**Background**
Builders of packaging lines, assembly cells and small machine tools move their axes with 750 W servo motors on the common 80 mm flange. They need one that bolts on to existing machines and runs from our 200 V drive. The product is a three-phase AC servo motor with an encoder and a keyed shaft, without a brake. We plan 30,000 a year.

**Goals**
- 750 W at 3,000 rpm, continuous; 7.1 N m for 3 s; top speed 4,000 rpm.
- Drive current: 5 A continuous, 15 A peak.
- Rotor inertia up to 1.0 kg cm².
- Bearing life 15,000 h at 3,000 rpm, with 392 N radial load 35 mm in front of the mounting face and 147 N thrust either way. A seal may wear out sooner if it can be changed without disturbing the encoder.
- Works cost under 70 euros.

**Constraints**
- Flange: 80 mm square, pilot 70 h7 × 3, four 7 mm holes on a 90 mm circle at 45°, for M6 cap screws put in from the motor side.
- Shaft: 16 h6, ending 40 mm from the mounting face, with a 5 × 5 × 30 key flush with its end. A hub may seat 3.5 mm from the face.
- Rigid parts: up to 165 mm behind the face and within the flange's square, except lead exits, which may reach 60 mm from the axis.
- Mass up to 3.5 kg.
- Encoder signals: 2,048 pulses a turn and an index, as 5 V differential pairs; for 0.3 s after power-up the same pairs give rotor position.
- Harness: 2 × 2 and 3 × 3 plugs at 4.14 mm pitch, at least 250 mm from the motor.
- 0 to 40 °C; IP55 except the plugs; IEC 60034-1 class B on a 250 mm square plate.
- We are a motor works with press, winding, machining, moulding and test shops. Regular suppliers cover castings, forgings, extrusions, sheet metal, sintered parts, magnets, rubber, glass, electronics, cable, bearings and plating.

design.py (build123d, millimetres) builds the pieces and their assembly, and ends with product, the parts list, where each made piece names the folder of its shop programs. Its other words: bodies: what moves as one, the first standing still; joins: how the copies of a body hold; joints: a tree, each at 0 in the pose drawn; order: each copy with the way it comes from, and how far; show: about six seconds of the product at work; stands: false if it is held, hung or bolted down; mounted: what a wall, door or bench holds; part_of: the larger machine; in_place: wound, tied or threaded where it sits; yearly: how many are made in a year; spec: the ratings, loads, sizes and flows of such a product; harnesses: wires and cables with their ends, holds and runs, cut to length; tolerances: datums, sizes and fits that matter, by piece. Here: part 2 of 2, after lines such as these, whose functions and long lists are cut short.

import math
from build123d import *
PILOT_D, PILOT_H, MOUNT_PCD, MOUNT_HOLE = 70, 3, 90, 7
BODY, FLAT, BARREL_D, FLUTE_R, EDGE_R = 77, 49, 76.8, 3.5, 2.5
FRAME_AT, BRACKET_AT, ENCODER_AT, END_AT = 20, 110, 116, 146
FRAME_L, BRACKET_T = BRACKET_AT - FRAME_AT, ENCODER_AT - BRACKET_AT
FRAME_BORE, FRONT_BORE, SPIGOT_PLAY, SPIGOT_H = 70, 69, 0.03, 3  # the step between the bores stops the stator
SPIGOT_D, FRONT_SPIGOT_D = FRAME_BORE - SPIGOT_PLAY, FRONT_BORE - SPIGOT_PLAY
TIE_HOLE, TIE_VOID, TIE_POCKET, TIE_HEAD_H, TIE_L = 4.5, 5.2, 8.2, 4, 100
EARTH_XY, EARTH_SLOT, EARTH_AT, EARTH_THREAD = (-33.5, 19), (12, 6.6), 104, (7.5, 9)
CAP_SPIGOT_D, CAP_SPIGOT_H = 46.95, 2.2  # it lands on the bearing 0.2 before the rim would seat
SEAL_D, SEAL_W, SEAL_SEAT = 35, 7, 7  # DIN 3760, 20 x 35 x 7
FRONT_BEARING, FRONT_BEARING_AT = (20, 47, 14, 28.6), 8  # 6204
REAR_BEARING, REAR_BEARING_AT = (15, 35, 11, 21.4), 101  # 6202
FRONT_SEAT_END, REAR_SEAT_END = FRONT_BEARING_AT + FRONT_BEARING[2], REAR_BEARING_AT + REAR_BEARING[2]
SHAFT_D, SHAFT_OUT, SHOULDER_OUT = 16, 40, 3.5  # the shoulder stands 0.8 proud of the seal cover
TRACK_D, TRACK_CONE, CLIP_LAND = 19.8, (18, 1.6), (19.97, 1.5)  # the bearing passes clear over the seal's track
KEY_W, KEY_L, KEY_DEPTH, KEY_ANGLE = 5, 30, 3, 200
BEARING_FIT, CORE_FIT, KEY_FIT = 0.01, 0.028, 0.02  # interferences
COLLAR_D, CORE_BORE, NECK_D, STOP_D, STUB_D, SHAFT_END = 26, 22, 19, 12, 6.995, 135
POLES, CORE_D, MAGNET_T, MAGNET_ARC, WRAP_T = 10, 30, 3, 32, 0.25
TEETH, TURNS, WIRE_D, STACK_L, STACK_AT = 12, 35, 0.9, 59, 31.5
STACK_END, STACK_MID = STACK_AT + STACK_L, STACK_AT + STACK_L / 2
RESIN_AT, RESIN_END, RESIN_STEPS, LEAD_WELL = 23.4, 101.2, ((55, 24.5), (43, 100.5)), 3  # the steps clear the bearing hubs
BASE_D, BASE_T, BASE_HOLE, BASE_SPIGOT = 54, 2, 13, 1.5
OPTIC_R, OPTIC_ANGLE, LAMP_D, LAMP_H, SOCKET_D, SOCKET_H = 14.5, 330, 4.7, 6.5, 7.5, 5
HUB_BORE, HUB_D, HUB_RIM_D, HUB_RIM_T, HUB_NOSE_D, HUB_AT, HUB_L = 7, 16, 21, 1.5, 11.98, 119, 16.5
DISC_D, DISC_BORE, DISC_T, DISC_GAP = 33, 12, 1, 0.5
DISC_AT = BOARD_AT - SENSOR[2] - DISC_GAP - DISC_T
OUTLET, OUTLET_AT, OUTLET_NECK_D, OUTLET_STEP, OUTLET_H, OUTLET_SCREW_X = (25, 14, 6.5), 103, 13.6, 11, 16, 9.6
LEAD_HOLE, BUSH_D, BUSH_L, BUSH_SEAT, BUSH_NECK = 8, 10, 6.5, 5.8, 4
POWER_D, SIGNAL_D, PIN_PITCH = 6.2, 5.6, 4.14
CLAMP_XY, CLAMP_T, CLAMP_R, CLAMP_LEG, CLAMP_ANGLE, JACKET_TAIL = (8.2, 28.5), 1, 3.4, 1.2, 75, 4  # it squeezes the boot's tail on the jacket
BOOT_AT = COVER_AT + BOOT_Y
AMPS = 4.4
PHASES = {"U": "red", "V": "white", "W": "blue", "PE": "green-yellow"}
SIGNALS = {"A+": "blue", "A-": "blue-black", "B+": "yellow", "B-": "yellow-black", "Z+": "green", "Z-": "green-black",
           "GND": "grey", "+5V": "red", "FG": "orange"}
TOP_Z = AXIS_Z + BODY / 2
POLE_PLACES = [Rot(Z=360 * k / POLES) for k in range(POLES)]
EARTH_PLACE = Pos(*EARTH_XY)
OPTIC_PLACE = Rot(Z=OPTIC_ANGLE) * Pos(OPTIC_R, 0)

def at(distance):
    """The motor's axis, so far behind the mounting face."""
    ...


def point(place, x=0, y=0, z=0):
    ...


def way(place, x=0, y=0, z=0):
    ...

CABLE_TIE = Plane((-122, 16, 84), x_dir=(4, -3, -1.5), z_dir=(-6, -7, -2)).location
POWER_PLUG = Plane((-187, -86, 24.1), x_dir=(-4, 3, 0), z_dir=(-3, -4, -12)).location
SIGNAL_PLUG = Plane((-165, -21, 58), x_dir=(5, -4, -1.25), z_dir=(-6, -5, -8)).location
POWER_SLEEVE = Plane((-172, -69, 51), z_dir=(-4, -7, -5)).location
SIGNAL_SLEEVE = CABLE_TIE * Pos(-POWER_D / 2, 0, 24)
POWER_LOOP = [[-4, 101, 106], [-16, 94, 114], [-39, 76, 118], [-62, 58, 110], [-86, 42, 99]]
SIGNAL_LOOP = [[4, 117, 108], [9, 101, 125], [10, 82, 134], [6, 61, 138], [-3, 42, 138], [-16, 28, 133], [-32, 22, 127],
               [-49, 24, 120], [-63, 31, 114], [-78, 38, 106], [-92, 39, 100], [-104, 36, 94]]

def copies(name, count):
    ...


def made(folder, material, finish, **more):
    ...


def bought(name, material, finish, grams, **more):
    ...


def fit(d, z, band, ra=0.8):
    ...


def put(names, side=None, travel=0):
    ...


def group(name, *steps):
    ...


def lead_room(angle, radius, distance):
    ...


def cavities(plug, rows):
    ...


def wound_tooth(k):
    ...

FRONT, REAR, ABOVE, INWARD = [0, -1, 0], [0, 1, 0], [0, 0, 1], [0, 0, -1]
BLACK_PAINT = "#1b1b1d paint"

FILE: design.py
power_lead = {
    "name": "Power lead", "after": "Lead outlet-1",
    "ends": {
        **{net: {"board": "Connection board-1", "ref": f"J{k + 1}", "out": REAR} for k, net in enumerate("UVW")},
        "PE": {"on": "Frame-1", "by": "ring M3", "at": point(at(EARTH_AT) * EARTH_PLACE), "out": way(at(0), x=1), "row": REAR},
        "inner": {"by": "strip", "at": [0, OUTLET_AT, TOP_Z - BUSH_NECK], "along": INWARD},
        "outer": {"by": "strip", "at": point(POWER_SLEEVE), "along": way(POWER_SLEEVE, z=1)},
        "plug": {"on": "Power plug-1", "drawn": "Power plug-1", "by": "Mini-Fit 2x2", "at": point(POWER_PLUG),
                 "out": way(POWER_PLUG, z=-1), "pins": cavities(POWER_PLUG, 2), "fitted_in_place": True}},
    "holds": {
        **{f"dab {k}": {"by": "glue", "on": "Stator resin-1", "after": "Stator resin-1", "at": lead_room(a, 25, RESIN_END + 1.4),
                        "along": way(at(0) * Rot(Z=a), y=1)} for k, a in enumerate((40, 180), 1)},
        "bush": {"by": "Lead bush-1", "at": [0, OUTLET_AT, TOP_Z + BUSH_L / 2], "along": ABOVE},
        "tie": {"by": "Cable tie-1", "at": point(CABLE_TIE, POWER_D / 2), "along": way(CABLE_TIE, z=1)},
        "cuff": {"at": point(POWER_SLEEVE, z=-16), "along": way(POWER_SLEEVE, z=1)},
        "fan": {"at": point(POWER_SLEEVE, z=8), "along": way(POWER_SLEEVE, z=1)}},
    "runs": [
        {"via": ["inner", 29, "dab 1", 26, "U"], "cover": "sleeve"},
        {"via": ["inner", 46, lead_room(130, 24, 103), "dab 2", 30, "V"], "cover": "sleeve"},
        {"via": ["inner", 20, "W"], "cover": "sleeve"},
        ["inner", 33, lead_room(115, 25, 107), "PE"],
        ["inner", BUSH_NECK + BUSH_L / 2, "bush", 174.5, *POWER_LOOP, "tie", 89, "cuff"],
        {"via": ["cuff", 16, "outer"], "cover": "shrink"}, {"via": ["outer", 8, "fan"], "cover": "shrink"}, ["fan", 29, "plug"]],
    "cables": [{"kind": "4x0.5 PTFE cable", "d": POWER_D, "from": "inner", "to": "outer",
                "cores": [[net, str(k + 1), str(k + 1), colour, 0 if net == "PE" else AMPS] for k, (net, colour) in enumerate(PHASES.items())]}],
    "wires": [[net, a, b, f"0.5 mm2 PTFE {colour}", 0 if net == "PE" else AMPS] for k, (net, colour) in enumerate(PHASES.items(), 1)
              for a, b in ((f"{net}.1", f"inner.{k}"), (f"outer.{k}", f"plug.{k}"))],
}

SIGNAL_AMPS = {net: 0.2 if net in ("GND", "+5V") else 0.02 for net in SIGNALS}
encoder_lead = {
    "name": "Encoder lead", "after": "Lead boot-1",
    "ends": {
        "board": {"board": "Encoder board-1", "ref": "J1", "fitted_in_place": True},
        "inner": {"by": "strip", "at": point(at(BOOT_AT), y=CLAMP_XY[1] - JACKET_TAIL), "along": INWARD},
        "outer": {"by": "strip", "at": point(SIGNAL_SLEEVE), "along": way(SIGNAL_SLEEVE, z=1)},
        "plug": {"on": "Encoder plug-1", "drawn": "Encoder plug-1", "by": "Mini-Fit 3x3", "at": point(SIGNAL_PLUG),
                 "out": way(SIGNAL_PLUG, z=-1), "pins": cavities(SIGNAL_PLUG, 3), "fitted_in_place": True}},
    "holds": {
        "tail": {"by": "Lead boot-1", "at": point(at(BOOT_AT), y=CLAMP_XY[1]), "along": ABOVE},  # under the lead clamp
        "boot": {"by": "Lead boot-1", "at": [0, BOOT_AT, TOP_Z + 4], "along": ABOVE},
        "tie": {"by": "Cable tie-1", "at": point(CABLE_TIE, -POWER_D / 2), "along": way(CABLE_TIE, z=1)},
        "cuff": {"at": point(SIGNAL_SLEEVE, z=-14), "along": way(SIGNAL_SLEEVE, z=1)},
        "fan": {"at": point(SIGNAL_SLEEVE, z=12), "along": way(SIGNAL_SLEEVE, z=1)}},
    "runs": [["board", 44, lead_room(130, 21, 137), lead_room(105, 23, 131), "inner"],
             ["inner", JACKET_TAIL, "tail", BODY / 2 + 4 - CLAMP_XY[1], "boot"],
             {"via": ["boot", 264, *SIGNAL_LOOP, "tie"], "dressed": True},
             ["tie", 10, "cuff"],
             {"via": ["cuff", 14, "outer"], "cover": "shrink"}, {"via": ["outer", 12, "fan"], "cover": "shrink"}, ["fan", 30.5, "plug"]],
    "cables": [{"kind": "9x0.08 screened cable, twisted pairs", "d": SIGNAL_D, "from": "inner", "to": "outer",  # FG is the screen's drain wire
                "cores": [[net, str(k), str(k), colour, SIGNAL_AMPS[net]] for k, (net, colour) in enumerate(SIGNALS.items(), 1)]}],
    "wires": [[net, f"{a}.{k}", f"{b}.{k}", f"AWG28 {colour}", SIGNAL_AMPS[net]] for k, (net, colour) in enumerate(SIGNALS.items(), 1)
              for a, b in (("board", "inner"), ("outer", "plug"))],
}

lamp_lead = {
    "name": "LED leads", "after": "Encoder screw, thread lock-1",
    "ends": {"led": {"on": "Infrared LED-1", "by": "lead", "at": point(at(ENCODER_AT + BASE_T + 2) * OPTIC_PLACE, LAMP_D / 2),
                     "out": way(at(0) * OPTIC_PLACE, x=1), "row": way(at(0) * OPTIC_PLACE, y=-1), "pitch": 1},
             "board": {"board": "Encoder board-1", "ref": "J2", "out": FRONT}},
    "runs": [["led", 14, "board"]],
    "wires": [["LAMP", "led.1", "board.1", "AWG30 red", 0.02], ["GND", "led.2", "board.2", "AWG30 black", 0.02]],
}

product = {
    "name": "AC servo motor 750 W",
    "yearly": 30000,
    "pieces": {
        "Front flange": made("front_flange", "aluminium A380", "aluminium", inside=BLACK_PAINT),  # black but for its turned faces
        "Seal cover": made("seal_cover", "aluminium A380", "#35332f paint"),
        "Frame": made("frame", "aluminium 6063-T6", BLACK_PAINT),
        "Rear bracket": made("rear_bracket", "aluminium A380", BLACK_PAINT),
        "Encoder cover": made("encoder_cover", "PBT-GF30 V0", "black plastic"),
        "Gasket": made("gasket", "rubber NBR", "black rubber"),
        "Lead outlet": made("lead_outlet", "PBT-GF30 V0", "black plastic"),
        "Lead bush": made("lead_bush", "rubber NBR", "black rubber"),
        "Lead boot": made("lead_boot", "rubber NBR", "black rubber"),
        "Label": made("label", "polyester film", "white plastic"),
        "Stator segment": made("stator_segment", "electrical steel M270-35A", "steel"),
        "Insulator": made("insulator", "PBT-GF30 V0", "white plastic"),
        "Terminal pin": made("terminal_pin", "brass C260", "tin"),
        "Coil": made("coil", "copper winding", "copper"),
        "Connection board": made("connection_board", "FR4", "green plastic"),
        "Phase paper": made("phase_paper", "aramid paper", "#e8dfc4 plastic"),
        "Stator resin": made("stator_resin", "cast epoxy", "#d8d2c4 plastic"),
        "Shaft": made("shaft", "steel C45", "bright steel"),
        "Rotor core": made("rotor_core", "electrical steel M400-50A", "steel"),
        "Magnet": made("magnet", "magnet NdFeB", "nickel"),
        "Rotor wrap": made("rotor_wrap", "insulation winding", "#c9b36a plastic"),
        "Encoder base": made("encoder_base", "PPS-GF40", "black plastic"),
        "Disc hub": made("disc_hub", "brass C360", "brass"),
        "Code disc": made("code_disc", "soda-lime glass", "clear"),
        "Lead clamp": made("lead_clamp", "galvanised steel DX51D", "zinc steel"),
        "Encoder board": made("encoder_board", "FR4", "green plastic"),
        "Front bearing inner ring": {"bought": "BEARING 6204"},
        "Front bearing outer ring": {"bought": "BEARING 6204"},
        "Rear bearing inner ring": {"bought": "BEARING 6202"},
        "Rear bearing outer ring": {"bought": "BEARING 6202"},
        "Tie bolt, thread lock": {"bought": f"ISO4762 M4x{TIE_L}", "finish": "blackened steel"},
        "Seal cover screw, thread lock": {"bought": "ISO7045 M3x8", "finish": "blackened steel"},
        "Earth screw": {"bought": "ISO7045 M3x8"},
        "Cover screw, thread lock": {"bought": "ISO7045 M3x30", "finish": "black zinc flake steel"},
        "Outlet screw, thread lock": {"bought": "ISO7045 M2.5x12", "finish": "black zinc flake steel"},
        "Encoder screw, thread lock": {"bought": "ISO7045 M2.5x20"},
        "Clamp screw, thread lock": {"bought": "ISO7045 M2.5x12"},
        "Hub screw, thread lock": {"bought": "ISO7045 M3x8"},
        "O-ring": {"bought": "ORING 35x1.5"},
        "Hub washer": bought("large or penny washer ISO7093 M3, 9 x 0.8, zinc steel", "steel", "zinc steel", 0.35),
        "Lock washer": bought("spring lock washer M3, DIN 7980, square section, 3.1 x 5.6 x 1", "spring steel", "zinc steel", 0.1),
        "Key": bought("parallel key DIN6885 5 x 5 x 30, one round end, steel C45", "steel C45", "bright steel", 5.7),
        "Circlip": bought("shaft circlip DIN 471 20 x 1.2, groove 19 x 1.3", "spring steel", "blackened spring steel", 1.3),
        "Wave washer": bought("wave spring washer for bearing 6202, 34.6 x 29 x 0.4, 60 N", "spring steel", "bright steel", 0.9, flexible=True),
        "Shaft seal": bought("rotary shaft seal 20 x 35 x 7, type A, fkm", "rubber FKM", "black rubber", 10),
        "Infrared LED": bought("point-source infrared LED for encoders, 850 nm 20 mA, 4.7 mm can with collimating lens and flying leads", "glass", "nickel", 0.4),
        "Sensor array": bought("phased-array photodiode encoder IC (iC-PT 33 H type), ABZ and UVW, 400 kHz, 5 V, optoQFN-32", "epoxy", "black plastic", 0.2),
        "Power plug": bought("plug 2 x 2, 4.14 pitch, with crimp pins, 600 V 9 A", "pa66", "#eee3bf plastic", 3),
        "Encoder plug": bought("plug 3 x 3, 4.14 pitch, with crimp pins", "pa66", "#eee3bf plastic", 5),
        "Cable tie": bought("cable tie 2.5 x 100, nylon, 80 N", "pa66", "natural white nylon", 0.3, flexible=True),
    },
    "bodies": {
        "housing": ["Front flange-1"],
        "rotor": ["Shaft-1", "Key-1", "Rotor core-1", *copies("Magnet", POLES), "Rotor wrap-1", "Circlip-1",
                  "Front bearing inner ring-1", "Rear bearing inner ring-1", "Disc hub-1", "Hub washer-1", "Hub screw, thread lock-1", "Code disc-1"],
    },
    "joins": [
        *[[name, "Frame-1", "glue"] for name in copies("Stator segment", TEETH)],  # the ring is shrunk in and bonded
        *[[f"{a}-1", f"{b}-1", "glue"]  # joint sealant only: screws carry the load
          for a, b in (("Seal cover", "Front flange"), ("Front flange", "Frame"), ("Rear bracket", "Frame"), ("Lead outlet", "Frame"))],
        *[[name, "Stator resin-1", "glue"] for name in ("Frame-1", "Connection board-1", *copies("Coil", TEETH), *copies("Phase paper", TEETH // 2))],
        *[[f"Insulator-{k + 1}", f"{name}-{k // 2 + 1}", "glue"]  # impregnating varnish
          for name in ("Stator segment", "Coil") for k in range(2 * TEETH)],
        *[[f"Terminal pin-{k + 1}", *join] for k in range(2 * TEETH)
          for join in ((f"Insulator-{k // 2 * 2 + 1}", "press"), (f"Coil-{k // 2 + 1}", "solder"), ("Connection board-1", "solder"))],
        *[[name, other, "glue"] for name in copies("Magnet", POLES) for other in ("Rotor core-1", "Rotor wrap-1")],
        *[[name, "Shaft-1", "press"] for name in ("Rotor core-1", "Key-1", "Front bearing inner ring-1", "Rear bearing inner ring-1")],
        ["Circlip-1", "Shaft-1", "snap"],
        ["Shaft seal-1", "Seal cover-1", "press"],  # its case and lip are drawn as fitted
        ["Code disc-1", "Disc hub-1", "glue"],
        ["Infrared LED-1", "Encoder base-1", "glue"],
        ["Sensor array-1", "Encoder board-1", "solder"],
        ["Label-1", "Frame-1", "glue"],
    ],
    "joints": [{"name": "shaft", "type": "hinge", "on": "housing", "moves": "rotor", "at": point(at(FRONT_BEARING_AT)), "axis": FRONT}],
    "order": [
        group("rotor", put("Shaft-1"), put("Rotor core-1", REAR, 100),  # warmed to 200 C, it slides on
              *[put(name, way(at(0) * p, x=1), 15) for name, p in zip(copies("Magnet", POLES), POLE_PLACES)],
              {"put": ["Rotor wrap-1"], "in_place": "wound"},
              put(["Rear bearing inner ring-1", "Rear bearing outer ring-1"], REAR, 40)),
        *[wound_tooth(k + 1) for k in range(TEETH)],
        group("stator", put("@tooth 1"), *[put(f"@tooth {k + 1}", REAR, 80) for k in range(1, TEETH)],
              put(copies("Phase paper", TEETH // 2), REAR, 80), put("Connection board-1", REAR, 15), put("Frame-1", FRONT, 100),
              put("Lead bush-1", ABOVE, 15), put("Lead outlet-1", ABOVE, 20), put(copies("Outlet screw, thread lock", 2), ABOVE, 25),
              put("Lock washer-1", REAR, 15), put("Earth screw-1", REAR, 20), {"put": ["Stator resin-1"], "in_place": "poured"}),
        group("seal cover", put("Seal cover-1"), put("Shaft seal-1", REAR, 15)),
        group("bracket", put("Rear bracket-1"), put("Wave washer-1", FRONT, 20), put("O-ring-1", FRONT, 15)),
        group("disc", put("Disc hub-1"), put("Code disc-1", REAR, 15)),
        group("reader", put("Encoder board-1"), put("Sensor array-1", FRONT, 10)),
        put("Front flange-1"),
        put("@rotor", REAR, 70),
        put(["Front bearing inner ring-1", "Front bearing outer ring-1"], FRONT, 70),
        put("Circlip-1", FRONT, 55),
        put("@seal cover", FRONT, 55),
        put(copies("Seal cover screw, thread lock", 3), FRONT, 20),
        put("@stator", REAR, 120),
        put("@bracket", REAR, 40),
        put(copies("Tie bolt, thread lock", 4), REAR, 115),
        put("Encoder base-1", REAR, 25),
        put("Infrared LED-1", REAR, 15),
        put("@disc", REAR, 20),
        put("@reader", REAR, 15),
        put(copies("Encoder screw, thread lock", 3), REAR, 25),
        put("Hub washer-1", REAR, 10),
        put("Hub screw, thread lock-1", REAR, 15),  # the shaft's shoulder gives the gap; tightened once the phase is set
        put("Gasket-1", REAR, 25),
        put("Lead boot-1", ABOVE, 20),
        put("Lead clamp-1", REAR, 20),
        put(copies("Clamp screw, thread lock", 2), REAR, 25),
        put("Encoder cover-1", REAR, 30),
        put(copies("Cover screw, thread lock", 4), REAR, 40),
        put("Key-1", way(at(0) * Rot(Z=KEY_ANGLE), x=1), 10),
        put("Label-1", ABOVE, 10),
        put(["Power plug-1", "Encoder plug-1"], ABOVE, 20),
        {"put": ["Cable tie-1"], "in_place": "tied"},
    ],
    "harnesses": [power_lead, encoder_lead, lamp_lead],
    "show": [{"move": {"shaft": 90}, "seconds": 1}, {"move": {"shaft": -90}, "seconds": 1},
             {"move": {"shaft": 1080}, "seconds": 4, "steady": True}],
    "mounted": ["Front flange-1"],
    "stands": False,
    "part_of": "servo axis of a machine",
    "tolerances": {
        "Front flange": {"features": [fit(PILOT_D, -1, "h7"), fit(FRONT_BEARING[1], FRONT_SEAT_END - 1, "H6"), fit(FRONT_SPIGOT_D, FRAME_AT + 1, "js6")]},
        "Seal cover": {"features": [fit(SEAL_D, -SEAL_SEAT / 2, "H8"), fit(CAP_SPIGOT_D, 1, "js8")]},
        "Rear bracket": {"features": [fit(REAR_BEARING[1], 0, "H6"), fit(SPIGOT_D, -1, "js6")]},
        "Frame": {"features": [fit(FRAME_BORE, FRAME_L / 2, [-0.02, 0.01]), fit(FRONT_BORE, 2, [-0.02, 0.01])]},
        "Disc hub": {"features": [fit(HUB_BORE, HUB_L / 2, "H6"), fit(HUB_NOSE_D, DISC_AT + DISC_T - HUB_AT, [0, 0.012])]},
        "Code disc": {"features": [fit(DISC_BORE, DISC_T / 2, "H6")]},
        "Rotor core": {"features": [fit(CORE_BORE, STACK_L / 2, "H5")]},
        "Shaft": {"features": [fit(SHAFT_D, -SHOULDER_OUT - 1, "h6"), fit(TRACK_D, 0, "h8", 0.4),
                               fit(STUB_D, SHAFT_END - 1, "h5"), fit(CORE_BORE + CORE_FIT, STACK_MID, "h5"),
                               fit(FRONT_BEARING[0] + BEARING_FIT, FRONT_SEAT_END - 1, "h5"),  # about k5 on the bearings' bores
                               fit(REAR_BEARING[0] + BEARING_FIT, REAR_SEAT_END - 1, "h5")]},
    },
    "spec": {
        "volts": 200, "watts": 750, "rpm": 3000, "grams": 3000, "celsius": [0, 40],  # fed, fused and current-limited by its drive
        "ip": 55,  # but for the plugs
        "ambient": 80,  # round the encoder board; the connection board (Tg 170) lies at about 110 and rises 7 K
        "mates": [["Front flange-1", "servo 80"], ["Shaft-1", "keyed shaft 16"]],
        "work": [{"drive": "shaft", "by": "motor", "out": "shaft", "travel": 360, "newtons": 2390, "rated": 2450}],  # N mm
        "loads": [{"joint": "shaft", "newton_metres": 7.1},
                  {"on": "Shaft-1", "newtons": 392, "way": [0, 0, -1], "at": point(at(5 - SHAFT_OUT))},
                  {"on": "Shaft-1", "newtons": 147, "way": REAR, "at": point(at(-SHAFT_OUT))}],
    },
}
